**Robotic lawn mower for large gardens**

**Who it is for**
- Garden dealers sell it to owners of large lawns, install it and service it.
- It mows unattended inside a buried boundary wire, day and night.

**What it must do**
- Sweep 5,000 m² of lawn at least once in two days.
- Cut at least 300 mm wide, at any height from 35 to 55 mm, set from its own panel.
- Climb 40% slopes.
- Run 2.5 hours on a charge, from an 18 V battery, at a mean draw of 70 W while mowing.
- Slow down before obstacles, and react to a touch from any side.
- Stop its blades when lifted, or when a person presses a stop control on top.

**Limits**
- At most 850 mm long, 620 mm wide and 300 mm high.
- At most 22 kg. One hand lifts it, away from the blades, with a pull of 200 N.
- It lives outdoors and is washed with a hose: IPX5.
- Safety to IEC 60335-2-107.

**What it must fit**
- Our charging station, which gives 28 V and 7 A through two sprung contacts. They meet the mower's right flank 160 mm above the ground, 76 mm apart, on faces 255 mm from its centreline.

**Service**
- A dealer changes the battery, a drive motor or a blade motor with hand tools, leaving the top covers on.

**Making and cost**
- 5,000 a year.
- A premium product: reliability comes before the last euro, but dealers compare prices.
- We are a plastics moulder with hand assembly. We have no paint shop, and we want few left and right versions of the same part.

**Design reasoning**

**What the lawn and the slope ask for**

I start with area. A 350 mm cut at 0.5 m/s sweeps 0.35 × 0.5 × 3,600 = 630 m² an hour. The battery needs 70 W × 2.5 h = 175 Wh, so an 18 V, 10 Ah pack, at 180 Wh, just covers it when new. At a steady 7 A it refills in about 1.4 h, and the taper at the end adds a little. That allows at most six cycles a day and about 19,000 m² in two days, nearly four times the lawn. An unplanned path crosses much ground twice, so I want that surplus.

On a 40% slope, 22 kg pulls back with 80 N. I add 10 N for rolling on mown grass. With a tyre of 112 mm radius, each of two driven wheels needs 90 × 0.112 / 2 = 5.0 N·m. For knocks I take 270 N on one front wheel, 1.25 times the limit weight.

**Fitting the cut between the wheels**

The driven wheels go at the tail, because climbing shifts weight onto them. Two casters carry the nose. A single caster would be simpler, but the mower would then tip more easily when it turns across a slope.

One 300 mm disc would just meet the width and would fill 300 mm of length. Two smaller discs, staggered, give 350 mm in about 250 mm of length, which is the space between the tyres and the swivelling casters. The spindles stand 170 mm apart across and 69 mm apart lengthwise, 183.5 mm in all. The blades sweep 90 mm radius, so the cuts overlap by 10 mm in the middle. Without the stagger the blades would collide. The closest case is two blades swung with a corner outermost, and with the play in their holes it leaves 1.2 mm.

Each disc has three free blades and a direct-drive motor at 3,200 rpm. At 0.2 N·m that is 67 W when loaded, so the 70 W mean depends on light, frequent cutting.

**Wheels that are motors**

A geared motor in the body would be lighter. It would also send a turning shaft through the wall of the dry room, add gear noise, and crowd the battery. I choose a gearless motor in each hub. Its stator is 55 mm in gap radius and 28 mm long. At 10 kPa of shear it gives 2π × 0.055² × 0.028 × 10,000 = 5.3 N·m, with 10 N·m at peak. The price is 1.8 kg of active parts a wheel, though the mass sits where grip is needed.

The axle stands still, and its hollow inner end carries the lead. Two 6003 bearings carry a die-cast housing and cover, whose seats are turned because the air gap is only 0.5 mm. Two die-cast half clamps squeeze the axle's flats; one shape serves all four places. With twice the limit weight on one wheel, 432 N acts 50 mm outside the clamp. The bored, flatted section, about 370 mm³, then sees 58 MPa, which is easy for stainless 303.

The rubber tyre has 16 open cells under its tread and is pushed onto a keyed nylon rim. The chevron tread makes the tyres handed.

**A deck that rises, and gives way**

Sliding the deck on upright columns would be compact, but an off-centre stone would jam it. I hang it on two trailing links, 110 mm long and 22 mm apart, which keep it level. A worm gearmotor turns a Tr8 × 2 screw. The lead angle is about 5°, so the screw holds its height without power. The motor lifts 80 N against a deck load of about 30 N.

An acetal plunger carries that load out of the dry room through a wiper. It hangs on the nut, so a stone can push the deck 10 mm up without moving the screw. Over the 30 mm range the links draw the deck 4.2 mm toward the nose. The pin's slot in the plunger allows 5.2 mm.

**Keeping the electronics dry**

One ribbed tub of glass-filled polypropylene carries the axles, casters, deck and boards. An ASA lid closes it on a foam gasket squeezed from 3 to 2 mm. Ten screws hold the lid, each with a bonded seal, and a membrane vent evens the pressure. The battery sits in a well between the wheels and comes out downward on its own hatch.

The covers could be thermoformed, but every boss would then be glued on by hand. At 5,000 a year moulds pay, and the colour is in the plastic. ASA goes where the sun shines, and polypropylene where things get hit: skirt, fenders and rear bar. Brackets and contacts are stamped, stems and pins headed.

The handle is a loop at the tail. Its upper half belongs to the lid. The lower half is screwed to the lid and, through tongues, to the underside of the tub, so both halves share the pull. At 200 N the moment is about 200 × 0.0475 = 9.5 N·m at the body.

**Seeing, touching, stopping**

Two ultrasonic sensors in the shoulders look over the hood, toed in 13.5°. For touch I could float the whole upper body, but the charging contacts, panel and sensors would float with it. So only a skirt moves, on four posts: 16 mm back and 9 mm to either side. Two springs seat it in V-notches, with 22 N at rest and 72 N at full stroke. A magnet leaves its Hall sensor after 5 mm.

Each caster stem drops when the nose is lifted; its sensor reports at 11 of 15 mm, so that a dip in the lawn isn't taken for a lift. Lifting by the handle raises the tail first and leaves the casters loaded, so the main board also needs an accelerometer to read tilt, which isn't in the model yet. Tilt alone comes too late: its limit must lie above the 22° of a 40% slope, and with the casters 406 mm ahead the drive wheels are then 406 × sin 22° = 152 mm up. Before release, the blades must also stop as soon as the drive wheels lose their load. The stop button rides over two normally closed switches in series with the coil of the relay that feeds the wheel and blade motors. A broken lead therefore stops the mower too.

**Leads, assembly and service**

The four motor leads end in elbow plugs on sealed sockets under the tub. The blade leads run in slack loops beside the links. Inside, the leads end in plugs on the main board, and the lid's leads are long enough to connect with the lid held 120 mm up.

The tub is filled first: casters, sensors, lift drive, board. The finished lid follows, then the deck on its pins, the wheels in their clamps, the rear bar, the skirt, and last the battery. The magnet housing needs a guided press, because the magnets pull hard toward the stator. For service, a wheel drops out after four clamp bolts and a plug. To reach a blade motor, the skirt comes off its four posts, and the deck drops once its two pins are drawn and its leads unplugged.

**Check against the brief**

- Area: met on swept area, up to 3.8 times the lawn in two days; evenness to be tested.
- Cut: met, 350 mm wide and 30 to 60 mm high, set from the keypad through the lift motor.
- Boundary wire: two pick-up coils in the nose read it; keeping inside it is to be tested.
- Slope: met on torque. At 20.4 kg, the most that 200 N lifts, gravity and rolling take 4.7 of 5.3 N·m a wheel. Grip on wet grass is to be tested. Standing still there without power: missed, for want of a brake.
- Run time: 180 Wh / 70 W = 2.6 h when new; the mean draw is to be tested. Once the pack has lost 3% of its capacity it falls short, so it needs larger cells or a lower draw.
- Size: met, 765 × 551 × 257 mm over handle, wheel cups and shoulders. That leaves the new bumper 34 mm a side and 85 mm in length.
- Mass: met, 19.5 kg, with 0.9 kg left for the brake and the new bumper before the lift takes more than 200 N.
- Charging station: met; the strips lie 160 mm high, 76 mm apart and 255.5 mm out.
- Slowing before obstacles: to be tested.
- Touch: met at the front. To be tested on the flanks, because a knock near the tyres can swing the skirt about its nose, where the magnet sits. The 30° notches then push the skirt back. With the rear posts 204 mm out and 260 mm behind the front pair, 3.7 mm sideways at the rear gives 3.7 × tan 30° + 3.7 × 204 / 260 = 5.0 mm, enough for the sensor unless friction jams the skirt. Missed at the tyres, which stand out past the skirt, and at the rear, where the bar is rigid and has no sensor. Before release, a sprung bumper with its own sensor must guard the tyres and the rear.
- Blades stopping on a lift by the handle: missed, too late on tilt alone.
- IEC 60335-2-107: missed as long as the blades stop too late on a lift by the handle; the rest of it is to be tested.
- Blades stopping on a lift of the nose and on stop, IPX5 and the 200 N lift: to be tested. The hand lifts about 270 mm behind the blades.
- Service: met; hatch, wheels and deck all come off from below with hand tools, so the top covers stay on.
- Few handed parts: met, only tyres and fenders.
- Cost: not costed; moulds and bought parts have still to be priced.

Three weak spots remain. The skirt's springs absorb (22 + 72) / 2 × 0.016 = 0.75 J, while the mower at full speed carries 2.4 J. So when a sensor sees an obstacle, the main board slows the mower to 0.25 m/s, where it carries 0.6 J. If the sensors miss it, the motors would have to brake the other 1.7 J in the 11 mm left after the skirt's sensor reports. That takes about 150 N, more than two tyres grip on grass, so the skirt then hits its stops. These still need rubber buffers to take up the remainder; the model has none. There is no friction brake, so a mower stopped on a slope is only slowed by its shorted motors and can creep. Before release it needs a brake that holds it on a 40% slope without power, within the 200 N lift and the 70 W. And a caster knock of 270 N, 64 mm below its bush, puts about 180 MPa in the 10 mm stem, close to the yield of soft 304. I rely on the cold-drawn wire it is headed from to raise that, and will test it. The sum leaves out the sharp corner above the stem's collar, which must get a radius. The model still lacks the brake, the accelerometer, the skirt's buffers, the stem's radius, the sprung bumper with its sensor, and any means of stopping the blades when the drive wheels lose their load.

design.py (build123d, millimetres) builds the pieces and their assembly, and ends with product, the parts list, where each made piece names the folder of its shop programs. Its other words: bodies: what moves as one, the first standing still; joins: how the copies of a body hold; joints: a tree, each at 0 in the pose drawn; stops: copies that meet at the end of a range; loops: pins that close a linkage; couples: gears, screws, belts and cables; followers: pushed along until they touch; rolls: how it runs on the floor; springs: their two ends; cables: drawn only; order: each copy with the way it comes from, and how far; show: about six seconds of the product at work; along: threaded on before the wire is fixed; yearly: how many are made in a year; spec: the ratings, loads, sizes and flows of such a product; drives: what moves each axis; unit: two parts of one bought reducer or screw. Part 1 of 4:

FILE: design.py
"""Twin-disc robotic lawn mower with hub motors, a floating deck and a sprung bumper skirt.

The origin lies on the ground under the middle of the rear axle. +X is the tail, +Y the right side.
Outlines are lists of (u, v, corner radius); a half outline runs from tail to nose.
"""

import math
from functools import cache

from build123d import *


# ---------------------------------------------------------------- mouldings and screws
WALL = 3
LEAN = math.tan(math.radians(1.2))  # draft of walls
RIB_LEAN = math.tan(math.radians(0.6))  # draft of ribs and bosses
SHUT_LEAN = math.tan(math.radians(4))  # of edges at which the mould's halves shut on each other
CORNER_R, SEAT_R = WALL / 2, 0.8  # inside corners between walls; those beside a gasket, a screw's head or a rib
SEAM_GAP = 0.3
SEAL_WASHER = (4.1, 7, 1, 1.3)  # bonded seal, captive on each screw in the dry room's wall: bore, outside, steel ring, free lip
GASKET_T, GASKET_GAP = 3, 2  # closed-cell EPDM foam, free and squeezed
BOSS = {4.2: (8.4, 3.3, 4.6), 2.9: (6.2, 2.3, 3.3)}  # thread-forming screw: boss, pilot hole, clearance hole

# ---------------------------------------------------------------- drive wheels (z is outward from the tyre's middle)
AXLE_Z = 112
WHEEL_Y = 236
WHEEL_TURN = {-1: 199, 1: 0}
TYRE_W = 74
CARCASS_R = 103
LUGS = 16  # on each side
LUG_PATH = [(35, 0), (22, 4), (9, 10), (-3, 17)]  # across, and degrees round
RIM_R = 75
RIM_FLANGE_R, RIM_FLANGE_Z = 97.4, -34  # it closes the tyre's cells
TYRE_CELLS, CELL_R, CELL_Z, CELL_RIB = 16, (82, 97.2), 32.5, 3.2  # each rib stands over a key of the rim
TYRE_LIP_R, TYRE_LIP_Z = 70.5, 32.3  # the hub cover squeezes this lip
SLEEVE = (8, 11, 1)  # steel sleeve round each wheel bolt: outside, flange, its thickness
RIM_WEB_Z = 27
WHEEL_BOLTS, WHEEL_BOLT_R, WHEEL_BOSS_D = 5, 52, 10
COLLAR_BORE, SLEEVE_HOLE = WHEEL_BOSS_D + 1, SLEEVE[0] + 0.2  # in the rim, with room for the scatter of both bolt circles
DISH_Z, HUB_BOSS_D = 33, 26
BADGE = (54, 18, 37)  # length, width, distance of its middle from the axis

# Gearless hub motor
CAN_R, CAN_BORE_R = 65, 61
CAN_MOUTH_Z, CAN_END_Z = -29, 13
CAN_WALL = 3.5
CAN_PILOT_R, CAN_PILOT_Z = 21.5, 29.5
MAGNET_Z = (-23, 7)
AIR_GAP_R = 55
SLOTS, POLES = 27, 30
COVER_SCREWS, COVER_SCREW_R = 6, 68.5
COVER_T = 4
COVER_HUB_Z = -40
HUB_BEARING = (17, 35, 10)  # 6003-2RS
AXLE_SEAT_D, HOUSING_SEAT_D = HUB_BEARING[0] - 0.01, HUB_BEARING[1] - 0.02  # g6 on the axle, which stands still, and N7
WAVE_WASHER = (17.3, 22.5, 0.3, 0.8, 1.3)  # it preloads both bearings: bore, outside, strip, fitted and free height
AXLE_SHOULDER_Z = CAN_END_Z - WAVE_WASHER[3]
HUB_SEAL = (17, 28, 5)
SPIGOT_R, SPIGOT_Z = CAN_BORE_R - 0.04, MAGNET_Z[0] - 0.1
CAN_SEAL = (118.4, 2, -26.3)  # O-ring: bore, cord, place
AXLE_END_Z, AXLE_BORE, AXLE_BORE_Z = -99, 9, -13
AXLE_SHANK_D, AXLE_SEAT_Z = 16.8, -45
COLLAR_D, COLLAR_Z = 22, -8
STATOR_SEAT_D = 20
KEY = (6, 14, 2)  # DIN 6885: width, length, middle
LEAD_SLOT = (6.5, 13, -15.5)  # width, length, middle
KEY_FLOOR, LEAD_FLOOR = STATOR_SEAT_D / 2 - 3.5, 2
CLAMP_Y, CLAMP_L, CLAMP_H, CLAMP_X, CLAMP_WEB = 164, 44, 20, 14, 4
FLATS, FLAT_L = 14, CLAMP_L + 0.2
CLAMP_BOLTS = [(s * CLAMP_X, y) for s in (-1, 1) for y in (-14, 14)]

# ---------------------------------------------------------------- tub and lid
FLOOR_Z = 140
FLANGE_Z, LID_Z, TONGUE_Z = 146, 148, 151
LID_GASKET = (0.2, 3.8)  # from the edge to its outside and inside
BODY = [(108, 70, 12), (92, 90, 6), (92, 119, 9), (52, 119, 12), (38, 184, 16), (-112, 184, 70), (-190, 219, 50), (-432, 219, 45), (-520, 82, 40), (-526, 0, 200)]
BELLY = [(-164, FLOOR_Z, 20), (-108, 110, 12), (-64, 110, 8), (-63, FLOOR_Z, 3)]
APRON = [(-560, 131.8, 0), (-486, 131.8, 0), (-472, 123, 6), (-300, 123, 6), (-288, 133, 6), (-176, 133, 10), (-128, 104, 10), (-118, 66, 6), (-56, 66, 6), (-44, 142, 0), (-560, 142, 0)]
WEB_Y, WEB_Z = CLAMP_Y - CLAMP_L / 2 - 4, (112, 160)  # the web beside each axle clamp: place, foot and top
AXLE_BEAM_Z = (AXLE_Z + CLAMP_H - 8, FLOOR_Z + 14)  # lower and upper edge of the beams from each axle seat to the well
WELL = [(102, 72, 12), (-80, 72, 12)]  # battery well
WELL_Z = 64
BODY_SECTION = [(240, 100, 0), (240, 125.5, 0), (202, 179, 60), (181, 200.5, 60), (95, 265, 0)]  # half, across
RIDGE_X, RIDGE_SLOPE = -172, 0.345
SHOULDER_X, SHOULDER_Z = -264, 257
PLATFORM_Z = 209
NOSE_Z, LEDGE_Z, WING_Z, DOME_Z = 168, 171, 158, 188
LID_SCREWS = [(x, s * y) for x, y in ((-484, 94), (-370, 198), (-200, 196), (-45, 164), (60, 101)) for s in (-1, 1)]
LID_FOOT_Z = 150
HANDLE = [(164, 78, 22), (122, 118.4, 30), (82, 118.4, 0)]
HANDLE_WINDOW = [(147, 64, 8), (84, 64, 3)]
HANDLE_PANEL, PANEL_DEPTH = [(142, 71, 1), (118, 92, 3), (97, 92, 1.5), (113, 71, 2)], 2.5  # sunk into the gusset at each root
HANDLE_SEAM_Z = 156
HANDLE_SCREWS = [(x, s * y) for x, y in ((141.5, 85.5), (107, 102)) for s in (-1, 1)]
GRIP_TONGUE = (83, 101.5, 26, 25)  # under the tub, it takes the pull of the handle's root: x, y, length, width
TONGUE_SCREWS = [(78, s * GRIP_TONGUE[1] + dy) for s in (-1, 1) for dy in (-6, 6)]

# ---------------------------------------------------------------- covers
# Hood waterlines: height, nose x, crease (x, y), side corner (x, y)
HOOD_LINES = [(128, -587, -579, 82, -468, 235), (150, -552, -542, 99, -446, 228), (170, -515, -503, 117, -422, 215), (188, -475, -461, 134, -398, 201),
              (202, -437, -420, 147, -374, 186), (213, -398, -376, 156, -346, 171), (221, -360, -330, 150, -306, 158), (227, -320, -280, 130, -258, 137)]
HOOD_Z = 139
HOOD_PLAN = [(-325, 56, 6), (-351.5, 162, 4), (-314, 186, 6), (-185, 186, 6), (-149, 206, 6), (-203, 240, 0), (-452, 240, 45), (-561, 92, 20), (-571, 0, 300)]
HOOD_POSTS = [(x, s * y, z) for x, y, z in ((-456, 56, 176), (-386, 120, 198)) for s in (-1, 1)]
ARCH = [(-445, 130, 0), (-160, 130, 0), (-184, 152, 0), (-223, 176, 14), (-343, 176, 14), (-381, 147, 8), (-412, 147, 20)]
BROW_Y = 231
PORT = (-279, -215.5, 25, 10)  # service port: x, y, length, width
PORT_Z, PORT_R, PORT_LEAD_Y = 170, 4.6, -208
CONSOLE_Z, TROUGH_Z, COVER_Z = 238, 233, 219
CONSOLE_X = (-251, -120, -75)  # front, end of the panel, tail
CONSOLE_W = 102
TOWER_TOP_Z = 211  # of the lid's towers under the console's tail
CONSOLE_SCREWS = [(x, s * y, z) for x, y, z in ((-288, 124, PLATFORM_Z), (-216, 96, PLATFORM_Z), (-113, 34, TOWER_TOP_Z)) for s in (-1, 1)]  # all round the collar
KEY_POD = (-105, 32, 38)  # x, length, width
KEYPAD = (-181, 118, 84)  # x, length, width
KEYPAD_TAIL_X = -142
DISPLAY = (-218, 30, 66)
KEYS = [(x, y) for x in (-166, -184) for y in (-27, -9, 9, 27)]
COLLAR, COLLAR_TOP_Z = [(-127, 45, 8), (-246, 45, 8)], CONSOLE_Z - WALL - GASKET_GAP
SENSOR_AT, SENSOR_TOE, SENSOR_TILT = (-328.6, 87, 241), 13.5, 11
HORN, HORN_FLANGE = (37, 23, 14), (1.4, 1)  # mouth and depth; width and thickness of a flange
STOP_X, STOP_SIZE, STOP_Z, STOP_DEPTH, STOP_TRAVEL = -273.5, (37, 74), 245, 21, 4
STOP_SPRING_Y, STOP_SPRING = 27, (0.7, 10, 34, 44)  # wire, outside, fitted and free length
STOP_SWITCH_Y, SWITCH_L, SWITCH_TIP, SWITCH_GAP = 14, 17, 9.5, 0.5  # either switch opens 1.5 into the button's stroke
REAR_COVER = [(104, 68, 16), (74, 100, 24), (-146, 100, 0)]
FINS, FIN_PITCH, FIN_X, FIN_Z = 6, 28, -20, 214
REAR_COVER_SCREWS = [(x, s * 56) for x in (-48, 58) for s in (-1, 1)]
FENDER_R, FENDER_Z, FENDER_LIP = 141, 105, 6.5
FENDER = [(9, 217, 9), (9, 264, 9), (-60, 257, 90), (-101, 238, 7), (-101, 179, 6), (-76, 176, 12), (-34, 198, 20)]
FENDER_HEEL = (-97, 183.1, 199)  # where the front lip leaves the lid's edge
FENDER_SCREWS = [(-80, 174.5), (-56, 174.5)]

# Charging block on the right side
CHARGE_X, CHARGE_Y, CHARGE_Z, CHARGE_L = -283, 224, 160, 124
CONTACT_PITCH, CONTACT_W, CONTACT_T = 76, 16, 1.52
CONTACT_Y, CHARGE_FLANGE_Z = 250, 168
SHELF_Z = 156
CHARGE_SCREWS = [(CHARGE_X + dx, 198) for dx in (-14, 14)]

# ---------------------------------------------------------------- bumper skirt and rear bar
SKIRT = [(-100, 235, 0), (-183, 260, 60), (-474, 260, 60), (-590, 110, 90), (-601, 0, 300)]
SKIRT_Z, NOTCH_Z, CREASE_Z, SKIRT_TOP_Z = 52, 81, 114, 131
SKIRT_BEVEL = 21
SKIRT_END = [(-126, 40, 0), (-60, 40, 0), (-60, 140, 0), (-207, 140, 0), (-150, 116, 0), (-128.5, 77, 0)]
COMB, COMB_PITCH = 12, 36
COMB_ROOT = [(-400, 215, 0), (-497, 215, 0), (-509, 190, 0), (-525, 162, 0), (-542, 126, 0), (-560, 54, 0)]  # the outer teeth end clear of the swivelling casters
LABELS, LABEL_SIZE = [(-322, 66), (-236, 66)], (84, 21)  # fields for the warning signs: x, z
BUMP_TRAVEL, BUMP_SIDE, BUMP_SWING, BUMP_NOTCH = 16, 9, 1.8, 30  # backward and to either side; degrees of swing, and of the notches that centre the skirt
MOUNTS = [(-492, -52), (-492, 52), (-232, -204), (-232, 204)]
MOUNT_POST, MOUNT_Z, MOUNT_PLATE_D = 10, 122, 44
BUMP_SPRING = (1.4, 12, 52, 45)  # wire, outside, fitted and free length
HOOK_X, HOOK_Y, HOOK_Z = -330, 196, 123  # the tub's post for each spring, and its lower end
TAB_Y = 186.5  # the skirt's rear tabs pass the deck
SPRING_X = HOOK_X + BOSS[4.2][0] / 2 + 0.2
BAR_Z = (56, 113)
BAR_SCREWS = [(y, z) for y in (-42, 42) for z in (82, 100)]
BAR_X, BAR_FRONT, BAR_BACK = 112, 103, 127  # seat of the screws, open front and web of the middle part

# ---------------------------------------------------------------- casters
CASTER_X, CASTER_Y, TRAIL = -430, 168, 24
CASTER_R, CASTER_W = 40, 44
FORK_W, FORK_Z = 64, 96
CASTER_HUB = FORK_W / 2 - 3.6
STEM_D, STEM_DROP, STEM_Z = 10, 15, (85, 156)
BUSH = (12, 17, 10)  # outside, flange, length
TOWER_Z, TOWER_CUP = (104, 137), (17.4, 21, 147)  # the cup in which the clip falls: bore, outside, top
TOWER_RIB_L = 120  # where a tower's rib runs out into the floor
PIN_D, PIN_GROOVE = 6, (5, 0.75)  # DIN 6799 size 5
PIN_GRIP, PIN_TIP, PIN_HEAD = FORK_W + 0.4, 3, (10, 2.2)
STEM_COLLAR, STEM_COLLAR_Z, STEM_GROOVE = (15, 4), TOWER_Z[0] - 1, (8, 1.05)  # DIN 6799 size 8
FORK_SEAT_Z = STEM_COLLAR_Z - STEM_COLLAR[1]

# ---------------------------------------------------------------- cutting deck, drawn at its highest setting
CUT_Z, HEIGHT_RANGE, FLOAT = 60, 30, 10
DISCS = {-1: (-207, -85), 1: (-276, 85)}
DISC_R, BLADE_R, BLADES = 73, 64, 3
BLADE = (35, 18, 0.76, 9)  # length, width, thickness, hole to heel
DISC_Z, HUB_Z, DECK_Z = 62, 65, 80
HUB_SCREW_R, MOTOR_SCREW_R = 11.5, 23.5
MOTOR_SEAL, MOTOR_GROOVE = (55, 1.5), (2.1, 1.15)  # O-ring under a blade motor: bore and cord; width and depth of its groove
BLADE_MOTOR = (60, 41)
CUP_R, CUP_SEAT_Z, CUP_Z, CUP_EAR_R = 34.4, 96, 128, 46
CUP_SEAL, CUP_GROOVE = (68, 2), (2.7, 1.5)  # O-ring under a motor's cap: bore and cord; width and depth of its groove
CUP_LEAD_Z, CUP_NOTCH = 90, 10
DECK = [(-110, 140, 20), (-135, 185, 20), (-325, 185, 25), (-374, 112, 30)]
DECK_TEETH = 5
LINK_L, LINK_X, LINK_Z, LINK_DEPTH = 110, -332, (99, 121), 15
BRACKET_T, BRACKET_L = 1.9, 36
BRACKET_SCREWS = [(x, y) for x in (-10, 10) for y in (-17, 17)]
LIFT_X = -224
PLUNGER_D, PLUNGER_Z, PLUNGER_EAR, PLUNGER_T = 20, 186, 24, 3.4
LIFT_NUT, NUT_FLANGE = (10.2, 12), (13, 2)  # each across and along
CARRIER_FLATS, CARRIER_SEAT_Z, CARRIER_ARM = 13, -5.4, (4, 3)  # width and thickness of the arm
NUT_SCREW_X, LEAD_HUB_D, LEAD_COLLAR, LEAD_PIN = 18, 11, (10, 2), (2, 10, -8.5)  # the cross pin: across, length, place
LEAD_HUB_GAP = 0.5  # under the lift bracket
HOME_MAGNET = (0, 18, -NUT_FLANGE[1] - 2)
SLEEVE_Z = PLUNGER_Z - NUT_FLANGE[1] - CARRIER_ARM[1] - HEIGHT_RANGE - 0.5
LIFT_FOOT_Z, LIFT_TOP_Z, LIFT_FOOT_X, LIFT_FOOT_Y = 156, 203, 36, 10
LIFT_SCREWS, LIFT_PEGS = ([(s * LIFT_FOOT_X, s * hand * LIFT_FOOT_Y) for s in (-1, 1)] for hand in (-1, 1))  # the screws stand clear of the motor
LEAD = 2  # Tr8 x 2

# ---------------------------------------------------------------- battery and boards
BATTERY = (110, 100, 78)
BATTERY_X = 11
HATCH_Z, HATCH_SIZE, HATCH_OPENING = WELL_Z - GASKET_GAP, (178, 138), (138, 104)
HATCH_SCREWS = [(BATTERY_X + dx, s * y) for dx, y in ((-79, 40), (0, 63.5), (79, 40)) for s in (-1, 1)]
BATTERY_SCREWS, BATTERY_EAR_Z = [(BATTERY_X + dx, y) for dx in (-61, 61) for y in (-30, 30)], 74
BOARD_T = 1.6
MAIN_BOARD, MAIN_BOARD_AT = (200, 160), (-12, 0, 152)
BOARD_RIB_X, BOARD_RIB_Y = 81, 14  # ribs of tub and lid hold the board's rear edge on both sides of the battery's socket
MAIN_BOARD_HOLES = [(-82, y) for y in (-74, -24, 24, 74)] + [(x, y) for x in (-12, 80) for y in (-74, 74)]
PANEL_BOARD, PANEL_BOARD_AT = (106, 76), (-186, 0, 224.5)
PANEL_BOARD_HOLES = [(x, y) for x in (-7, 48) for y in (-33, 33)]
XH_PINS, XH_PITCH = {"signal": 4, "lift": 5, "stop": 6}, 2.5  # JST XH
XH_KIND = {"lift motor": "lift", "stop": "stop"}  # these two leads carry 18 V, so each has a pin count of its own
SOCKETS = {kind: (XH_PITCH * pins + 2.4, 5.8, 7) for kind, pins in XH_PINS.items()}  # length, width, depth
SOCKETS |= {"power": (9.6, 9.6, 12.8), "motor": (18.6, 7.4, 9.9), "battery": (8.1, 15.6, 16)}
PLUG_OUT = dict.fromkeys(XH_PINS, 3.4) | {"power": 5, "motor": 8, "battery": 8}
POLES_OF, POLE_Z = {"power": (2.1, 2.2), "battery": (3.6, 3.6)}, 4  # half the pitch, and the wire that ends on each contact deep in the plug
SIGNAL_AT = {name: (-92, y) for name, y in zip(("left lift", "left coil", "bump", "stop", "right sonar", "home", "right coil", "right lift"), (-62, -46, -30, -12, 12, 30, 46, 62))}
SIGNAL_AT |= {name: (-73, y) for name, y in zip(("port", "tracker", "left sonar", "key", "rain", "lift motor", "panel"), (-54, -38, -21, -4, 21, 38, 54))}
MOTOR_AT = {"left hub": (14, -70), "right hub": (14, 70), "left blade": (-40, -70), "right blade": (-40, 70)}
MOTOR_PEGS = [(x + s * 3.86, y + math.copysign(5.32, y)) for x, y in MOTOR_AT.values() for s in (-1, 1)]  # Micro-Fit 43045-1000
CHARGE_AT, BATTERY_AT, THERMISTOR_AT = (90, 58), (86, 0), (86, 24)  # the battery's two sockets hang under the board, where a hand reaches them through the hatch
BATTERY_PINS = [(BATTERY_AT[0], s * POLES_OF["battery"][0]) for s in (-1, 1)]  # XT60
PANEL_SOCKET, BUZZER = (36, 24), (28, -23)
# A Hall sensor lets go when a caster has dropped 11, or the skirt has moved 5 in any direction; the home magnet trips it 4 before the lowest cut
HALL_REACH, HALL_PEG, HALL_TAIL = 18, 8, 12  # from its screw to the element; back to the peg that clocks it, and to the lead
BUMP_MAGNET = (-501, 0, 139)
# Hall sensors: screw, height of the seat, direction of the tip
HALLS = {"left lift": ((CASTER_X + HALL_REACH, -CASTER_Y), 165, 180), "right lift": ((CASTER_X + HALL_REACH, CASTER_Y), 165, 180),
         "bump": ((BUMP_MAGNET[0], -HALL_REACH), 144, 90), "home": ((LIFT_X + HALL_REACH, HOME_MAGNET[1]), 146.5, 180)}
HALL_RIDGE, HALL_RIDGE_Z = (84, 18, 8.6, (CASTER_X + 33, CASTER_Y)), 174.5  # in the lid, over a lift sensor and its lead
COILS, COIL_SIZE = {"left coil": (-458, -112), "right coil": (-458, 112)}, (12, 18)
TRACKER = (-296, -118, 146)
TRACKER_EARS = [(TRACKER[0] + dx, TRACKER[1]) for dx in (-35, 35)]
SENSOR_SEATS = [(at, z) for at, z, _ in HALLS.values()] + [(at, TRACKER[2]) for at in TRACKER_EARS]
# A sealed socket in the floor for each motor: place, and turn
BULKHEADS = {"left hub": ((-42, -112), -90), "right hub": ((-42, 112), 90), "left blade": ((-392, -44), 0), "right blade": ((-392, 44), 0)}
BULKHEAD_D, BULKHEAD_FLAT, BULKHEAD_BACK, ELBOW_L = 16, 7.2, (7, 18), 14  # the potted back: radius and height
VENT = (-440, 0)
LID_GROMMETS = {"left sonar": (-252, -100, PLATFORM_Z), "right sonar": (-252, 100, PLATFORM_Z), "charge": (CHARGE_X, 200, SHELF_Z),
                "key": (KEY_POD[0], 0, TOWER_TOP_Z), "rain": (40, 0, DOME_Z)}
GROMMET_HOLE = 9


def ridge_z(x):
    """Height of the band that falls from the shoulders to the tail."""
    return SHOULDER_Z - RIDGE_SLOPE * (x - SHOULDER_X)


def around(radius, count, start=0):
    return [(radius * math.cos(a), radius * math.sin(a)) for a in (math.radians(start + 360 * k / count) for k in range(count))]


WHEEL_BOLT_AT = around(WHEEL_BOLT_R, WHEEL_BOLTS, 180)
COVER_SCREW_AT = around(COVER_SCREW_R, COVER_SCREWS, 0)
CUP_EARS = around(CUP_EAR_R, 3, 30)
MOTOR_SCREW_AT = around(MOTOR_SCREW_R, 4, 45)
HUB_SCREW_AT = around(HUB_SCREW_R, 3, 60)


# ================================================================ sketches and features that many pieces share
def both(half):
    """A half outline and its mirror image."""
    return half + [(u, -v, r) for u, v, r in reversed(half) if v]


def oblong(length, width, radius, at=(0, 0)):
    return [(at[0] + a * length / 2, at[1] + b * width / 2, radius) for a, b in ((1, 1), (-1, 1), (-1, -1), (1, -1))]


def moved_in(points, inset):
    """The same outline, counter-clockwise and moved inward by inset."""
    if sum(a[0] * b[1] - a[1] * b[0] for a, b in zip(points, points[1:] + points[:1])) < 0:
        points = points[::-1]
    moved = []
    for corner, radius, _, _, turn, inward in bends(points):
        corner += inward * (inset / math.cos(turn / 2))
        moved.append((corner.X, corner.Y, radius and max(radius - math.copysign(1, turn) * inset, 0.5)))
    return moved


def bends(points):
    """For each corner: its place and radius, the ways in and out, the angle between them, and the bisector to the left."""
    corners = [Vector(u, v) for u, v, _ in points]
    for k, corner in enumerate(corners):
        come, go = (corner - corners[k - 1]).normalized(), (corners[(k + 1) % len(corners)] - corner).normalized()
        yield corner, points[k][2], come, go, math.atan2(come.cross(go).Z, come.dot(go)), Vector(-come.Y - go.Y, come.X + go.X).normalized()


def outline(points, inset=0):
    """The wire through rounded corners, moved inward by inset."""
    ends = []
    for corner, radius, come, go, turn, inward in bends(moved_in(points, inset)):
        reach = radius * math.tan(abs(turn) / 2)
        ends.append((corner - come * reach, corner + inward * math.copysign(radius / math.cos(turn / 2) - radius, turn), corner + go * reach, radius))
    edges = []
    for (start, middle, end, radius), following in zip(ends, ends[1:] + ends[:1]):
        if radius:
            edges.append(Edge.make_three_point_arc(start, middle, end))
        edges.append(Edge.make_line(end, following[0]))
    return Wire(edges)


def stack(points, *levels, on=Plane.XY):
    """A solid through one outline at several (height, inset)."""
    return Solid.make_loft([on.location * Pos(0, 0, z) * outline(points, inset) for z, inset in levels], ruled=True)


def drafted(points, z0, z1, inset=0, lean=LEAN, on=Plane.XY):
    """The outline at z0, narrowing toward z1; a negative lean widens it."""
    return stack(points, (z0, inset), (z1, inset + lean * abs(z1 - z0)), on=on)


def prism(points, z0, z1, inset=0, on=Plane.XY):
    return Solid.extrude(Face(on.location * Pos(0, 0, z0) * outline(points, inset)), on.z_dir * (z1 - z0))


def across(points, inset=0, y0=-300, y1=300):
    """A side view (x, z), extruded across the mower."""
    return prism(points, -y1, -y0, inset, Plane.XZ)


def lengthwise(half, inset=0):
    """A half cross-section (y, z) and its mirror image, extruded along the mower."""
    return prism(half + [(-y, z, r) for y, z, r in reversed(half)], -650, 200, inset, Plane.YZ)


def rod(at, d, z0, z1, lean=0):
    """A round post of diameter d at z1, growing toward its root at z0."""
    place = Plane((at[0], at[1], z0), z_dir=(0, 0, z1 - z0))
    return Solid.make_cone(d / 2 + lean * abs(z1 - z0), d / 2, abs(z1 - z0), place) if lean else Solid.make_cylinder(d / 2, abs(z1 - z0), place)


def turned(profile):
    """A profile (radius, z[, corner radius]), revolved about Z."""
    return Solid.revolve(Face(Plane.XZ.location * outline([(*p, 0)[:3] for p in profile])), 360, Axis.Z)


def boss(at, root, tip, screw=4.2):
    return rod(at, BOSS[screw][0], root, tip, RIB_LEAN)


def pilot(at, mouth, floor, screw=4.2):
    """The cored hole for a thread-forming screw, with its lead-in."""
    way, r = math.copysign(1, floor - mouth), BOSS[screw][1] / 2
    return Pos(*at[:2]) * turned([(0, mouth - way), (r + 0.5, mouth - way), (r + 0.5, mouth), (r, mouth + way * 0.7), (r - 0.009 * abs(floor - mouth), floor), (0, floor)])


def clearance(at, z0, z1, screw=4.2):
    return rod(at, BOSS[screw][2], z0, z1)


def tower(at, root, top, wall=0, d=15):
    """A hollow cone that sinks a screw's head toward the boss above it; with a wall, its hollow."""
    way = math.copysign(1, top - root)
    cone = rod(at, d - 1.7 * wall, root - way * (1.5 * wall + 1), top - way * wall, 2 * LEAN)
    return eased(cone, wall, at_height(top - way * wall), SEAT_R)


def rib(start, end, root, tip, thick=2.0):
    """A straight rib with draft, thick at its tip."""
    a, b = Vector(*start), Vector(*end)
    place = Plane((a + b) / 2, x_dir=b - a, z_dir=(0, 0, 1))
    return stack(oblong((b - a).length, thick, 0), (tip, 0), (root, -RIB_LEAN * abs(tip - root)), on=place)


def pair(shape):
    return [shape, shape.mirror(Plane.XZ)]


def united(first, *others):
    return first.fuse(*others).clean()


def sharp_edges(body, where=None, outside=False):
    """The sharp inside or outside edges of a body; where picks among them by their middles."""
    normals, found = {}, []
    for face in body.faces():
        for edge in face.edges():
            middle = edge @ 0.5
            if where is None or where(middle):
                normal = face.normal_at(middle)
                other = normals.setdefault(edge, normal)
                if normal.get_angle(other) > 46 and (normal.cross(other).dot(edge % 0.5) > 0) == outside:
                    found.append(edge)
    return found


def at_height(*heights):
    return lambda at: any(abs(at.Z - z) < 0.01 for z in heights)


def blended(body, where=None, radius=CORNER_R):
    """With its inside corners rounded."""
    return body.fillet(radius, sharp_edges(body, where))


def eased(body, wall, where=None, radius=CORNER_R):
    """At a full wall the body is the room in a moulding, whose edges are rounded."""
    return body.fillet(radius, sharp_edges(body, where, outside=True)) if wall == WALL else body


# ================================================================ outer bodies; with a wall, the room inside them
@cache
def lid_body(wall=0):
    """Low nose under the hood, platform under the console, falling bands, ledge and dome over the boards."""
    foot, ridge = LID_Z - 2 * wall, ridge_z(RIDGE_X)
    side = [(-560, 100, 0), (140, 100, 0), (140, WING_Z, 0), (SHOULDER_X + (SHOULDER_Z - WING_Z) / RIDGE_SLOPE, WING_Z, 40), (RIDGE_X, ridge, 0),
            (-199, PLATFORM_Z, 0), (-345, PLATFORM_Z, 6), (-372, NOSE_Z, 6), (-490, NOSE_Z, 30), (-560, 138, 0)]
    plan = stack(both(BODY), (foot, wall - 2 * wall * LEAN), (240, wall + (240 - LID_Z) * LEAN))
    shell = plan & across(side, wall) & lengthwise(BODY_SECTION, wall)
    for s in (-1, 1):
        shell = shell.split(Plane((-432 + wall, s * 219, 155 - wall), z_dir=(-0.55, s * 0.35, 0.76)), Keep.BOTTOM)
    ledge = Pos(-0.1 * wall, 0) * plan & drafted(oblong(260, 2 * BODY[2][1] + 2, 0, (40, 0)), foot - 1, LEDGE_Z - wall, wall + 2.2)
    dome = stack(both([(x, y, r + wall) for x, y, r in REAR_COVER[:2]] + [(-110, 100, 0)]), (foot + 2, wall + 7), (DOME_Z - wall, wall + 14))
    shelves = [drafted(oblong(length, 80, 8, (x, y)), SHELF_Z - wall, 230, -wall, -2 * LEAN) for length, x, y in ((CHARGE_L + 8, CHARGE_X, 228), (48, PORT[0], -240))]
    above_rim = lambda at: at.Z > LID_Z
    body = united(eased(shell, wall, above_rim), eased(ledge, wall, at_height(LEDGE_Z - wall)), eased(dome, wall, at_height(DOME_Z - wall)))
    return eased(body.cut(*shelves), wall, above_rim)


def hood_dome(wall=0):
    """Through its waterlines."""
    return Solid.make_loft([Pos(0, 0, z - 0.9 * wall) * outline(both([(-120 + wall, sy, 0), (sx, sy, max(230 - z, 25) * 0.55), (cx, cy, 22), (nose, 0, 380)]), wall / 2)
                            for z, nose, cx, cy, sx, sy in HOOD_LINES])


def hood_brow(wall=0):
    """Over the charging block."""
    arch = [(-392, 132, 0), (-174, 132, 0), (-174, 150, 0), (-221, 180, 16), (-345, 180, 16), (-392, 143, 0)]
    root = [(-412, 131, 0), (-160, 131, 0), (-160, 160, 0), (-214, 189, 20), (-352, 189, 20), (-412, 150, 0)]
    return Solid.make_loft([Plane.XZ.offset(wall - y).location * outline(p, wall) for p, y in ((root, 192), (arch, BROW_Y + 1))], ruled=True)


@cache
def hood_body(wall=0):
    return united(hood_dome(wall), hood_brow(wall))


def hood_plan(inset=0):
    return drafted(both(HOOD_PLAN), 120, 240, inset - 0.6, 0.01)


@cache
def rear_cover_body(wall=0):
    """Flat deck, then a finned tail."""
    side = [(-160, 150, 0), (130, 150, 0), (130, 192, 0), (83, FIN_Z, 12), (FIN_X + 6, FIN_Z, 0), (FIN_X - 3, COVER_Z, 0), (-160, COVER_Z, 0)]
    plan = stack(both(REAR_COVER), (LEDGE_Z - 6 - wall, wall - 1), (205 - wall / 3, wall + 5), (225, wall + 17))
    grooves = [stack(oblong(160, 17, 4.7, (FIN_X + 86, (k - FINS / 2 + 1) * FIN_PITCH)), (FIN_Z - 10 - wall, 3 - wall), (FIN_Z + 6, -1.8 - 1.3 * wall)) for k in range(FINS - 1)]
    grooves = [groove if wall else groove.fillet(CORNER_R, groove.edges().group_by(Axis.Z)[0]) for groove in grooves]
    cover = eased(plan & across(side, wall), wall, lambda at: at.Z > LEDGE_Z).cut(*grooves)
    return eased(cover, wall, at_height(FIN_Z - wall), SEAT_R)


def sensor_place(side=1):
    """On a shoulder's front face; Z looks ahead, toed in and a little up."""
    toe, tilt = math.radians(SENSOR_TOE), math.radians(SENSOR_TILT)
    x, y, z = SENSOR_AT
    return Plane((x, side * y, z), x_dir=(side * math.sin(toe), -math.cos(toe), 0), z_dir=(-math.cos(toe) * math.cos(tilt), -side * math.sin(toe) * math.cos(tilt), math.sin(tilt)))


@cache
def console_body(wall=0):
    """Two sensor shoulders, the trough of the stop button and the raised panel."""
    foot, (front, knee, tail) = PLATFORM_Z - 6 - 2 * wall, CONSOLE_X
    end = RIDGE_X - SEAM_GAP + 2 * wall
    side = across([(-370, foot, 0), (end, foot, 0), (end, ridge_z(end), 0), (SHOULDER_X, SHOULDER_Z, 90), (-370, SHOULDER_Z, 0)], wall)
    section = prism([(37, 198 - 2 * wall, 0), (184.3 + 2.67 * wall, 198 - 2 * wall, 0), (105.7, SHOULDER_Z + 0.01, 0), (100, 270, 0), (68.7, 270, 0)], -400, -100, wall, Plane.YZ)
    shoulder = (side & section).split(sensor_place().offset(-wall), Keep.BOTTOM)
    shoulder = eased(shoulder, wall, lambda at: at.Z > foot + 8 and at.X < RIDGE_X) - hood_plan(-0.8 - wall)
    trough = across([(-323.5, foot + 1, 0), (-235, foot + 1, 0), (-235, TROUGH_Z, 0), (-303, TROUGH_Z, 20), (-323, 226, 3)], wall, -62, 62)
    half = CONSOLE_W / 2
    panel = stack(both([(tail, half - 6, 8 + 0.7 * wall), (knee, half, 40), (front, half, 0)]), (foot + 2, wall - 22), (CONSOLE_Z + 2, wall + 1.3))
    panel &= across([(front - 12, foot - 5, 0), (tail + 2, foot - 5, 0), (tail, 223, 2 + 0.7 * wall), (knee, CONSOLE_Z, 8), (front, CONSOLE_Z, 3 + 0.7 * wall)], wall)
    x, length, width = KEY_POD
    pod = stack(oblong(length, width, 9, (x, 0)), (foot + 3, wall - 3), (CONSOLE_Z - 1 - wall, wall))
    return united(trough, *pair(shoulder), eased(panel, wall, lambda at: at.Z > foot + 8), eased(pod, wall, at_height(CONSOLE_Z - 1 - wall)))


@cache
def skirt_body(wall=0):
    """Upright band, bevelled top, and a flare low down at each end."""
    band = stack(both(SKIRT), (SKIRT_Z - 3 * wall, wall - (CREASE_Z - SKIRT_Z + 3 * wall) * LEAN),
                 (CREASE_Z - 0.46 * wall, wall), (SKIRT_TOP_Z - wall, SKIRT_BEVEL + 0.36 * wall))
    flare = Solid.make_loft([Plane.YZ.offset(x).location * outline([(230, SKIRT_Z - 4 * wall, 0), (y + 0.4, SKIRT_Z - 4 * wall, 0), (y, z, 0), (230, z + rise, 0)], 0).moved(Pos(-wall, -wall * 0.4 * bool(wall)))
                             for x, y, z, rise in ((-186, 259.6, 77, 22), (-112, 262, 63, 24))], ruled=True)
    return united(band, *pair(flare))


@cache
def fender_body(wall=0):
    """An arch over the tyre and the leaning post that carries it."""
    arch = Solid.make_cylinder(FENDER_R - wall, 200, Plane((0, 120, FENDER_Z), z_dir=(0, 1, 0)))
    foot = [(-33, 157, 5), (-33, 215, 0), (-99, 215, 0), (-99, 170, 5), (-78, 157, 10)]
    head = [(-35, 199, 5), (-35, 214, 0), (-97, 214, 0), (-97, 181, 5), (-77, 179, 10)]
    post = Solid.make_loft([Pos(0, 0, z) * outline(p, 1.1 * wall) for p, z in ((foot, 168 - wall), (head, 246))], ruled=True)
    return united(drafted(FENDER, 165 - wall, 250, 0.85 * wall - 1), post) & arch


def fender_relief():
    """All that is left open under a fender; the post ends square on the plane of the lid's band, and the front lip leans away from its wall."""
    arch = Solid.make_cylinder(FENDER_R - FENDER_LIP, 200, Plane((0, 120, FENDER_Z), z_dir=(0, 1, 0)))
    band = across([(x, z, 0) for x, z in ((-150, 150), (0, 150), (0, ridge_z(0)), (-150, ridge_z(-150)))], 0, 130, 300)
    x, y, z = FENDER_HEEL
    heel = prism([(150, 150, 0), (y + 2 * SHUT_LEAN * (z - 150), 150, 0), (y, z, 0), (150, z, 0)], -150, x, on=Plane.YZ)
    return united(arch & united(prism([(176, 150, 0), (300, 150, 0), (300, 260, 0), (207, 260, 0)], -150, 50, on=Plane.YZ), band), heel)


@cache
def bar_body(wall=0):
    """A channel behind the battery well that cranks back to a scraper behind each tyre; its screws lie in two pockets."""
    (low, high), front = BAR_Z, 85 - 2 * wall
    side = [(front, low - 1.2, 0), (131, low, 6), (146, 75, 20), (152.5, 106, 10), (148, high, 4), (front, high + 1.5, 0)]
    plan = [(BAR_BACK, 154, 20), (160, 200, 0), (160, 258, 0), (80 - 2 * wall, 264, 0)]
    seats = [(y, (BAR_SCREWS[0][1] + BAR_SCREWS[1][1]) / 2) for y, _ in BAR_SCREWS[::2]]
    pockets = [drafted(oblong(10, 28, 4.6, at), BAR_X + WALL - wall, BAR_BACK + 1, -0.85 * wall, -2 * LEAN, Plane.YZ) for at in seats]
    return (across(side, wall) & prism(both(plan), 40, 130, wall)).cut(*pockets)


def bar_relief():
    """The bar's open front, clear of the well and the tyres."""
    tyre = across([(50, 20, 0), (BAR_FRONT - 4, 20, 0), (114, 56, 0), (126, 82, 40), (133, 150, 0), (50, 150, 0)])
    return tyre & prism(both([(BAR_FRONT, 146, 20), (140, 198, 0), (140, 295, 0), (40, 295, 0)]), 10, 160)


def handle_body(top, wall=0):
    """The upper or lower half of the loop handle, from its seam."""
    way = math.copysign(1, top - HANDLE_SEAM_Z)
    seam, bevel, crown = HANDLE_SEAM_Z - way * wall, top - way * (2.5 + 0.4 * wall), top - way * wall
    loop = stack(both(HANDLE), (seam, wall), (bevel, wall + 0.35), (crown, 2.85 + 0.4 * wall))
    window = stack(both(HANDLE_WINDOW), (seam - way * 2, 0.05 - wall), (bevel, -wall - 0.35), (crown + way, -3.85 - 0.4 * wall))
    panel = drafted(HANDLE_PANEL, top - PANEL_DEPTH - wall, top + 1, 0.5 - 0.7 * wall, -0.2)
    return loop.cut(window, *pair(panel)) if way > 0 else loop - window


def over_floor(wall=0):
    return across([(-560, FLOOR_Z, 0), *BELLY, (130, FLOOR_Z, 0), (130, 200, 0), (-560, 200, 0)], wall)


@cache
def tub_body(wall=0):
    """Shallow pan, deeper belly ahead of the axle, and the battery well."""
    top, back = TONGUE_Z + wall, 4 + wall
    levels = [(100, back + 45 * LEAN), (top, back - 0.2)] if wall else [(100, back + 45 * LEAN), (FLANGE_Z - 1, back), (top, back + 0.15)]
    pan = stack(both(BODY), *levels) & over_floor(wall)
    return eased(united(pan, drafted(both(WELL), FLANGE_Z - 2 + wall, WELL_Z + wall, wall + 0.1)), wall, lambda at: at.Z < TONGUE_Z)


def hub_cover_body(wall=0):
    """Flat ring, dished middle, five raised screw cups, a low boss and the badge."""
    top, foot = TYRE_W / 2, DISH_Z - WALL - wall
    dish = turned([(0, foot), (RIM_R - 0.4 - wall, foot), (RIM_R - 0.6 - wall, top - wall, 1), (57 + wall / 5, top - wall, 6), (48 + wall / 5, DISH_Z - wall, 10), (0, DISH_Z - wall)])
    length, width, middle = BADGE
    badge = drafted(oblong(length + 2, width + 2, 4, (middle, 0)), foot + 0.5, top + 1.5 - wall, wall, 0.12)
    return united(dish, badge, rod((0, 0), HUB_BOSS_D - 2 * wall, foot + 0.7, DISH_Z + 1 - wall, 0.3), *(rod(at, 19 - 2 * wall, foot + 1, top + 2.5 - wall, 0.2) for at in WHEEL_BOLT_AT))


def deck_body(wall=0):
    body = drafted(both(DECK), CUT_Z - 12 - wall, DECK_Z - wall, wall - 0.7, 2 * LEAN)
    return body.fillet(CORNER_R + WALL - wall, body.edges().group_by(Axis.Z)[-1])


def charge_body(wall=0):
    """Plate and two oval noses."""
    on = Plane((CHARGE_X, CHARGE_Y, CHARGE_Z), x_dir=(1, 0, 0), z_dir=(0, 1, 0))
    noses = [stack(oblong(42, 22, 10, (s * CONTACT_PITCH / 2, 0)), (0.5 - wall, wall), (11, wall + 0.5), (15 - wall, 3 + 0.5 * wall), on=on) for s in (-1, 1)]
    return noses if wall else [drafted(oblong(CHARGE_L, 26, 11), 0, WALL, on=on), *noses]


# ================================================================ tub, lid and covers
def tub_towers(wall=0):
    posts = [(x + MAIN_BOARD_AT[0], y) for x, y in MAIN_BOARD_HOLES if x + MAIN_BOARD_AT[0] < BELLY[2][0]]
    return [tower(at, FLOOR_Z + 1.5, LID_FOOT_Z, wall) for at in LID_SCREWS] + [tower(at, BELLY[1][1] + 2, FLOOR_Z + 3, wall, 11.5) for at in posts]


def tub_apron():
    """A lip that closes the gap above the skirt, and a cheek ahead of each tyre."""
    plan, low = both(BODY), APRON[7][1] - 1
    return (stack(plan, (low, 7.4), (FLANGE_Z - 2, 6.7)) - stack(plan, (low - 1, 9.2), (FLANGE_Z - 1, 9.9))) & across(APRON)


def torque_web():
    """It takes a hub motor's torque from both axle beams into the belly: one half hangs under the floor, the other stands on it."""
    (foot, top), (low, high), root, room = WEB_Z, AXLE_BEAM_Z, FLOOR_Z + WALL - 1, over_floor(WALL / 2)
    nose, heel = BELLY[0][0], BELLY[2][0] - BELLY[2][2]
    side = across([(nose, foot, 0), (heel, foot, 0), (-CLAMP_X, low, 0), (CLAMP_X, low, 0), (CLAMP_X, high, 0), (-CLAMP_X, top, 0), (heel, top, 0), (nose, root, 0)])
    hanging = rib((heel, WEB_Y), (CLAMP_X, WEB_Y), root, foot) - room
    standing = rib((nose, WEB_Y), (CLAMP_X, WEB_Y), foot, top, 1.8) & room
    return [hanging & side, standing & side]


def tower_ribs(at):
    """They take a knock on the caster out of its tower: two end on the apron, two run on under the ribs of the floor."""
    root, foot = FLOOR_Z + WALL - 1, TOWER_Z[0] + 2
    gusset = rib((7, 0), (TOWER_RIB_L, 0), root, foot, 1.8) & across([(0, foot, 0), (TOWER_RIB_L, root - 1, 0), (0, root - 1, 0)])
    return [Pos(*at) * Rot(0, 0, turn) * gusset & drafted(both(BODY), root, foot, 8.1) for turn in (0, 90, 180, 270)]


def caster_bore(at):
    """Seats for two bushes with a narrower bore between them, and the cup above."""
    (low, high), (d, _, length), (cup, _, top) = TOWER_Z, BUSH, TOWER_CUP
    return Pos(*at) * turned([(0, low - 1), (d / 2 + 0.5, low - 1), (d / 2 + 0.5, low), (d / 2, low + 0.5), (d / 2, low + length), (d / 2 - 0.65, low + length), (d / 2 - 0.4, high - length),
                              (d / 2, high - length), (d / 2, high - 0.5), (d / 2 + 0.5, high), (cup / 2, high), (cup / 2 + 0.15, top + 1), (0, top + 1)])


def hall_peg(at, z, turn):
    """A rib from a Hall sensor's boss, with the peg for its second hole."""
    root = FLOOR_Z + WALL - 1
    return Pos(*at) * Rot(0, 0, turn) * united(rib((-2.5, 0), (-HALL_PEG - 3, 0), root, z, 1.8), rod((-HALL_PEG, 0), 3, root, z + 2.5, RIB_LEAN))


def flatted(d, flat, z0, z1):
    """A round with one flat, which keeps a socket from turning."""
    return rod((0, 0), d, z0, z1).split(Plane.YZ.offset(flat), Keep.BOTTOM)

def make_tub():
    # The chassis: a ribbed pan that carries axles, casters, deck, skirt and boards
    inside, (bx, by, bz), (_, cup, cup_z) = FLOOR_Z + WALL, MAIN_BOARD_AT, TOWER_CUP
    root, casters = inside - 1, [(CASTER_X, s * CASTER_Y) for s in (-1, 1)]
    board = [(bx + x, by + y) for x, y in MAIN_BOARD_HOLES]
    bracket = [(LINK_X + x, y) for x, y in BRACKET_SCREWS]
    lift, pegs = ([(LIFT_X + x, y) for x, y in points] for points in (LIFT_SCREWS, LIFT_PEGS))
    clamps = [(x, s * CLAMP_Y + y) for x, y in CLAMP_BOLTS for s in (-1, 1)]
    beams = [(side * CLAMP_X, s) for side in (-1, 1) for s in (-1, 1)]
    hooks = [(HOOK_X, s * HOOK_Y) for s in (-1, 1)]
    tail = [Plane((0, y, z), z_dir=(1, 0, 0)) for y, z in BAR_SCREWS]
    clamp_z = AXLE_Z + CLAMP_H
    with BuildPart() as tub:
        add([tub_body(), tub_apron()])
        fillet(sharp_edges(tub.part), CORNER_R)
        add(prism(both(BODY), FLANGE_Z - WALL, FLANGE_Z))
        fillet(sharp_edges(tub.part, at_height(FLANGE_Z - WALL, FLANGE_Z)), SEAT_R)
        add(tub_body(WALL), mode=Mode.SUBTRACT)
        add(tub_towers() + [rod((LIFT_X, 0), PLUNGER_D + 12, root, inside + 2)])
        fillet(sharp_edges(tub.part, at_height(inside, BELLY[1][1] + WALL)), CORNER_R)
        # The caps over the clamp's inserts end in the wall, so that the gasket's seat stays flat
        add([rod(at, 10.6, root, clamp_z + 15, RIB_LEAN) & tub_body(WALL / 2) for at in clamps] + [rod((LIFT_X, 0), PLUNGER_D + 6, root, SLEEVE_Z, RIB_LEAN)])
        fillet(sharp_edges(tub.part, at_height(inside, inside + 2)), SEAT_R)
        # The pillars of the axle seats, the posts of the bumper's springs and the lift's neck are loaded, so their roots are rounded
        add([rod(at, 11.6, FLANGE_Z - 2, clamp_z, RIB_LEAN) - tub_body(WALL / 2) for at in clamps]
            + [boss(at, root, HOOK_Z) for at in hooks] + [rod((LIFT_X, 0), PLUNGER_D + 12, FLOOR_Z - 2, root)])
        fillet(sharp_edges(tub.part, at_height(FLOOR_Z)), SEAT_R)
        # Floor ribs; two pass through the bosses of the link bracket, two carry the main board's edge
        add([rib((x0, s * y), (x1, s * y), root, inside + 7) for x0, x1, y in ((-510, -168, 74), (-388, -168, 152)) for s in (-1, 1)]
            + [rib((x, s * 74), (x, s * 200), root, inside + 6) for x in (-352, -252) for s in (-1, 1)]
            + [rib((x, -74), (x, 74), root, inside + 6) for x in (-416, -290)] + [rib((x, -74), (x, 74), root, inside + 9) for x, _ in bracket[::2]]
            + [rib((BOARD_RIB_X + 1, s * BOARD_RIB_Y), (WELL[0][0] - 2.9, s * BOARD_RIB_Y), WELL_Z + 2, bz, 1.8) for s in (-1, 1)])
        # Bosses that stand in the tub
        add([boss(at, root, bz, 2.9) for at in board] + [boss(at, root, FLOOR_Z + 15) for at in bracket] + [boss(at, root, LIFT_FOOT_Z) for at in lift]
            + [boss(at, WELL_Z + 2, WELL_Z + 15) for at in HATCH_SCREWS] + [boss(at, root, z, 2.9) for at, z in SENSOR_SEATS] + [boss(at, root, FLOOR_Z + 14) for at in TONGUE_SCREWS]
            + [rod(at, 16.4, root, inside + 10, RIB_LEAN) for at in COILS.values()] + [rod(at, cup, TOWER_Z[1] - WALL, cup_z) for at in casters])
        add([hall_peg(*seat) for seat in HALLS.values()] + [rod(at, 4.4, root, LIFT_FOOT_Z + 3, RIB_LEAN) for at in pegs]
            + [rib((x, -0.7 * y), (x, 1.5 * y), root, LIFT_FOOT_Z) for x, y in pegs] + [rib((x, s * 100), (x, s * (CLAMP_Y + 14)), root, AXLE_BEAM_Z[1], 2.4) for x, s in beams])
        # Caster towers, skirt posts and the bar's bosses hang outside
        add([rod(at, 17.4, TOWER_Z[1] - 1, TOWER_Z[0], RIB_LEAN) for at in casters] + [boss(at, root, z - 12, 2.9) for at, z in SENSOR_SEATS if z < inside + 8]
            + [rod(at, MOUNT_POST, root, MOUNT_Z, RIB_LEAN) for at in MOUNTS] + [on * boss((0, 0), WELL[0][0] - 2.5, BAR_X) for on in tail])
        add([gusset for at in casters for gusset in tower_ribs(at)]
            + [Pos(*at) * Rot(0, 0, turn) * rib((4, 0), (16, 0), FLANGE_Z - WALL, SKIRT_TOP_Z + 0.3) for at in MOUNTS for turn in (45, 135, 225, 315)]
            + [rib((4 - CLAMP_X, s * CLAMP_Y + y), (CLAMP_X - 4, s * CLAMP_Y + y), root, clamp_z + 0.5) for _, y in CLAMP_BOLTS[:2] for s in (-1, 1)])
        # Two beams carry each axle seat's load into the wall of the well, and a web its torque into the belly
        add([rib((x, s * (WELL[0][1] - 2)), (x, s * (CLAMP_Y - CLAMP_L / 2 - 2)), root, AXLE_BEAM_Z[0], 2.4) for x, s in beams]
            + [rib((x, s * (CLAMP_Y - CLAMP_L / 2 - 3)), (x, s * (CLAMP_Y + 10)), root, clamp_z + 0.5, 2.2) for x, s in beams])
        add([web for half in torque_web() for web in pair(half)])
        # Cored holes
        add(tub_towers(WALL) + [pilot(at, bz, inside, 2.9) for at in board] + [pilot(at, FLOOR_Z, FLOOR_Z + 12.5) for at in bracket] + [pilot(at, LIFT_FOOT_Z, inside) for at in lift]
            + [pilot(at, WELL_Z, WELL_Z + 12.5) for at in HATCH_SCREWS] + [pilot(at, z, min(z - 9.5, inside), 2.9) for at, z in SENSOR_SEATS] + [pilot(at, FLOOR_Z, FLOOR_Z + 11.5) for at in TONGUE_SCREWS]
            + [rod(at, COIL_SIZE[0] + 0.2, inside + 11, inside, RIB_LEAN) for at in COILS.values()] + [caster_bore(at) for at in casters]
            + [pilot(at, MOUNT_Z, FLOOR_Z) for at in MOUNTS] + [pilot(at, HOOK_Z, FLOOR_Z) for at in hooks] + [on * pilot((0, 0), BAR_X, BAR_X - 11) for on in tail]
            + [Pos(*at, clamp_z) * turned([(0, -1), (3.4, -1), (3.4, 0), (3, 0.5), (3, 10), (2.75, 10), (2.65, 12.5), (0, 12.5)]) for at in clamps]
            + [Pos(LIFT_X, 0) * turned([(0, FLOOR_Z - 3), (13, FLOOR_Z - 3), (13, FLOOR_Z + 2), (10.3, FLOOR_Z + 2), (10.15, SLEEVE_Z - 0.6), (10.75, SLEEVE_Z), (10.75, SLEEVE_Z + 1), (0, SLEEVE_Z + 1)])], mode=Mode.SUBTRACT)
        add([clearance(at, LID_FOOT_Z - 4, LID_FOOT_Z + 1) for at in LID_SCREWS] + [rod(VENT, GROMMET_HOLE, FLOOR_Z - 1, inside + 1)]
            + [Pos(*at) * Rot(0, 0, turn) * flatted(BULKHEAD_D + 0.2, BULKHEAD_FLAT + 0.1, FLOOR_Z - 1, inside + 1) for at, turn in BULKHEADS.values()]
            + [prism(oblong(*HATCH_OPENING, 6, (BATTERY_X, 0)), WELL_Z - 1, WELL_Z + WALL + 1)], mode=Mode.SUBTRACT)
    return tub.part


def make_lid_gasket():
    # Squeezed by a third between the flange of the tub and the lid
    (outside, inside), thick = LID_GASKET, GASKET_T
    with BuildPart() as gasket:
        add(prism(both(BODY), 0, thick, outside))
        add(prism(both(BODY), -1, thick + 1, inside), mode=Mode.SUBTRACT)
    return gasket.part


@cache
def lid_shell(wall=0):
    """The lid's body with the collar round the display, the towers under hood, console and power key, and a ridge over each lift sensor."""
    collar = drafted(both(COLLAR), COLLAR_TOP_Z + wall, 200 - wall, wall, -LEAN)
    key = LID_GROMMETS["key"]
    towers = [tower((x, y), NOSE_Z - 1, z, wall) for x, y, z in HOOD_POSTS] + [tower(key[:2], 196, key[2], wall, 21)] + [tower((x, y), 198, z, wall) for x, y, z in CONSOLE_SCREWS if z > PLATFORM_Z]
    ridge = stack(oblong(*HALL_RIDGE), (NOSE_Z - 4 - wall, 0.85 * wall - 0.4), (HALL_RIDGE_Z - 1.5 - 0.6 * wall, 0.85 * wall), (HALL_RIDGE_Z - wall, 1.5 + 0.45 * wall))
    shell = united(lid_body(wall), collar, *towers, *pair(ridge))
    return shell if wall else blended(shell)


def handle_room(top, wall=WALL):
    """The hollow of a handle's half; the lower half has a wall of its own against the tub."""
    end = -0.1 if top > HANDLE_SEAM_Z else -2 * SEAM_GAP - wall
    room = handle_body(top, wall) - stack(both(BODY), (2 * HANDLE_SEAM_Z - top, end + 0.3), (top, end - 0.3))
    floor = at_height(top - math.copysign(wall, top - HANDLE_SEAM_Z))
    return eased(room, wall, lambda at: floor(at) and abs(at.Y) > HANDLE_PANEL[2][1] + WALL, SEAT_R)


def make_lid():
    """It closes the dry room, carries all covers and forms the upper half of the handle."""
    under, board_z = lid_body(WALL / 2), MAIN_BOARD_AT[2] + BOARD_T + 0.1
    fenders = [(x, s * y) for x, y in FENDER_SCREWS for s in (-1, 1)]
    spigots = [(STOP_X, s * STOP_SPRING_Y) for s in (-1, 1)]
    with BuildPart() as lid:
        add([lid_shell(), handle_body(LEDGE_Z)])
        add([lid_shell(WALL), handle_room(LEDGE_Z)], mode=Mode.SUBTRACT)
        add([boss(at, 190, LID_FOOT_Z) & under for at in LID_SCREWS] + [rod(at, 9, 200, fender_seat(at[0]), LEAN) & under for at in fenders]
            + [boss(at, LEDGE_Z - 2, HANDLE_SEAM_Z) for at in HANDLE_SCREWS] + [boss(at, SHELF_Z - 1, CHARGE_FLANGE_Z) for at in CHARGE_SCREWS]
            + [rod(at, 7.4, PLATFORM_Z - 1, STOP_Z - STOP_DEPTH, RIB_LEAN) for at in spigots]
            + [rib((BOARD_RIB_X + 1, s * BOARD_RIB_Y), (BODY[0][0], s * BOARD_RIB_Y), DOME_Z, board_z, 1.6) & under for s in (-1, 1)]
            + [rod(at, 4, NOSE_Z - 1, FLOOR_Z + WALL + COIL_SIZE[1] + 0.2, LEAN) for at in COILS.values()])
        add([pilot(at, LID_FOOT_Z, 190) & lid_body(WALL - 0.3) for at in LID_SCREWS] + [pilot(at, HANDLE_SEAM_Z, LEDGE_Z - WALL) for at in HANDLE_SCREWS]
            + [pilot(at, CHARGE_FLANGE_Z, SHELF_Z) for at in CHARGE_SCREWS] + [rod((STOP_X, s * STOP_SWITCH_Y), 12.2, PLATFORM_Z - 4, PLATFORM_Z + 1) for s in (-1, 1)]
            + [rod(at, 3.2, STOP_Z, PLATFORM_Z, RIB_LEAN) for at in spigots] + [clearance(at, 170, 205) for at in fenders]
            + [clearance((x, y), z - 4, z + 1) for x, y, z in HOOD_POSTS + CONSOLE_SCREWS]
            + [clearance(at, DOME_Z - 4, DOME_Z + 1) for at in REAR_COVER_SCREWS] + [rod((x, y), GROMMET_HOLE, z - 4, z + 1) for x, y, z in LID_GROMMETS.values()]
            + [rod((PORT[0], PORT_LEAD_Y), 4, SHELF_Z - 4, SHELF_Z + 1)], mode=Mode.SUBTRACT)
    return lid.part


def fender_seat(x):
    """Where a fender screw's head bears inside the lid."""
    return round(ridge_z(x)) - 5


COLLAR_GASKET = (COLLAR[0][0] - COLLAR[1][0] + 1, 2 * COLLAR[0][1] + 1, 8.5)
HATCH_GASKET = (HATCH_OPENING[0] + 9, HATCH_OPENING[1] + 9, 10.5)
GASKET_W = 4.5
WINDOW, WINDOW_T = (DISPLAY[1] + 2, DISPLAY[2] + 4, 3), 0.8


def flat_gasket(size):
    with BuildPart() as gasket:
        with BuildSketch():
            RectangleRounded(*size)
            offset(amount=-GASKET_W, mode=Mode.SUBTRACT)
        extrude(amount=GASKET_T)
    return gasket.part


def make_collar_gasket():
    return flat_gasket(COLLAR_GASKET)


def grip_towers(wall=0):
    return [tower(at, FLOOR_Z + 2.6, HANDLE_SEAM_Z, wall, 16) for at in HANDLE_SCREWS]


def grip_relief():
    """The room of the body, against which the grip ends."""
    return drafted(both(BODY), FLOOR_Z, HANDLE_SEAM_Z + 1, -SEAM_GAP, -SHUT_LEAN)


def make_handle_grip():
    """The lower half of the loop handle. Its tongues are screwed under the tub, so that both halves share the moment at the roots."""
    (x, y, length, width), under = GRIP_TONGUE, FLOOR_Z - WALL
    seat = eased(grip_relief(), WALL, at_height(FLOOR_Z))
    with BuildPart() as grip:
        add(handle_body(FLOOR_Z))
        add([grip_relief(), handle_room(FLOOR_Z)], mode=Mode.SUBTRACT)
        add(grip_towers())
        fillet(sharp_edges(grip.part, at_height(FLOOR_Z + WALL)), SEAT_R)
        add([drafted(oblong(length, width, 3, (x, s * y)), FLOOR_Z + CORNER_R + 0.5, under) - seat for s in (-1, 1)])
        add(grip_towers(WALL) + [clearance(at, HANDLE_SEAM_Z - 4, HANDLE_SEAM_Z + 1) for at in HANDLE_SCREWS] + [clearance(at, under - 1, FLOOR_Z + 1) for at in TONGUE_SCREWS], mode=Mode.SUBTRACT)
    return grip.part


def hood_relief():
    """Under the hood's lower edge, and the arch over the charging block."""
    return [across([(-650, 100, 0), (-100, 100, 0), (-100, HOOD_Z + 2, 0), (-440, HOOD_Z + 1, 0), (-650, HOOD_Z - 12, 0)]), across(ARCH, 0, 196, 260)]


def make_hood():
    """A shell on four posts, with the well of the service port on its left side."""
    x, y, length, width = PORT
    port, middle = oblong(length, width, PORT_R, (x, y)), hood_body(WALL / 2)
    with BuildPart() as hood:
        add(hood_body())
        add(hood_body(WALL), mode=Mode.SUBTRACT)
        add(hood_plan(), mode=Mode.INTERSECT)
        add([boss((px, py), z + 30, z) & middle for px, py, z in HOOD_POSTS] + [drafted(port, PORT_Z, 200, -2, -LEAN) & middle])
        add(hood_relief() + [pilot((px, py), z, z + 30) & hood_body(WALL - 0.5) for px, py, z in HOOD_POSTS] + [drafted(port, 145, 200, 0.4, -LEAN)], mode=Mode.SUBTRACT)
    return hood.part


def make_rear_cover():
    """The finned cover over the dome of the lid; the rain sensor lies in its middle groove."""
    with BuildPart() as cover:
        add(rear_cover_body())
        add([rear_cover_body(WALL), Pos(0, 0, SEAM_GAP) * lid_body(), drafted(both(COLLAR), COVER_Z + 1, 200, -0.8, -LEAN)], mode=Mode.SUBTRACT)
        add([boss(at, COVER_Z, DOME_Z) & rear_cover_body(WALL / 2) for at in REAR_COVER_SCREWS])
        add([pilot(at, DOME_Z, COVER_Z) & rear_cover_body(WALL - 0.3) for at in REAR_COVER_SCREWS]
            + [rod(LID_GROMMETS["key"], 18, COVER_Z - 4, COVER_Z + 1), rod(LID_GROMMETS["rain"], 5, FIN_Z - 14, FIN_Z - 9)]
            + [rod((x, y), 10, COVER_Z - 4, COVER_Z + 1) for x, y, z in CONSOLE_SCREWS if z > PLATFORM_Z], mode=Mode.SUBTRACT)
    return cover.part
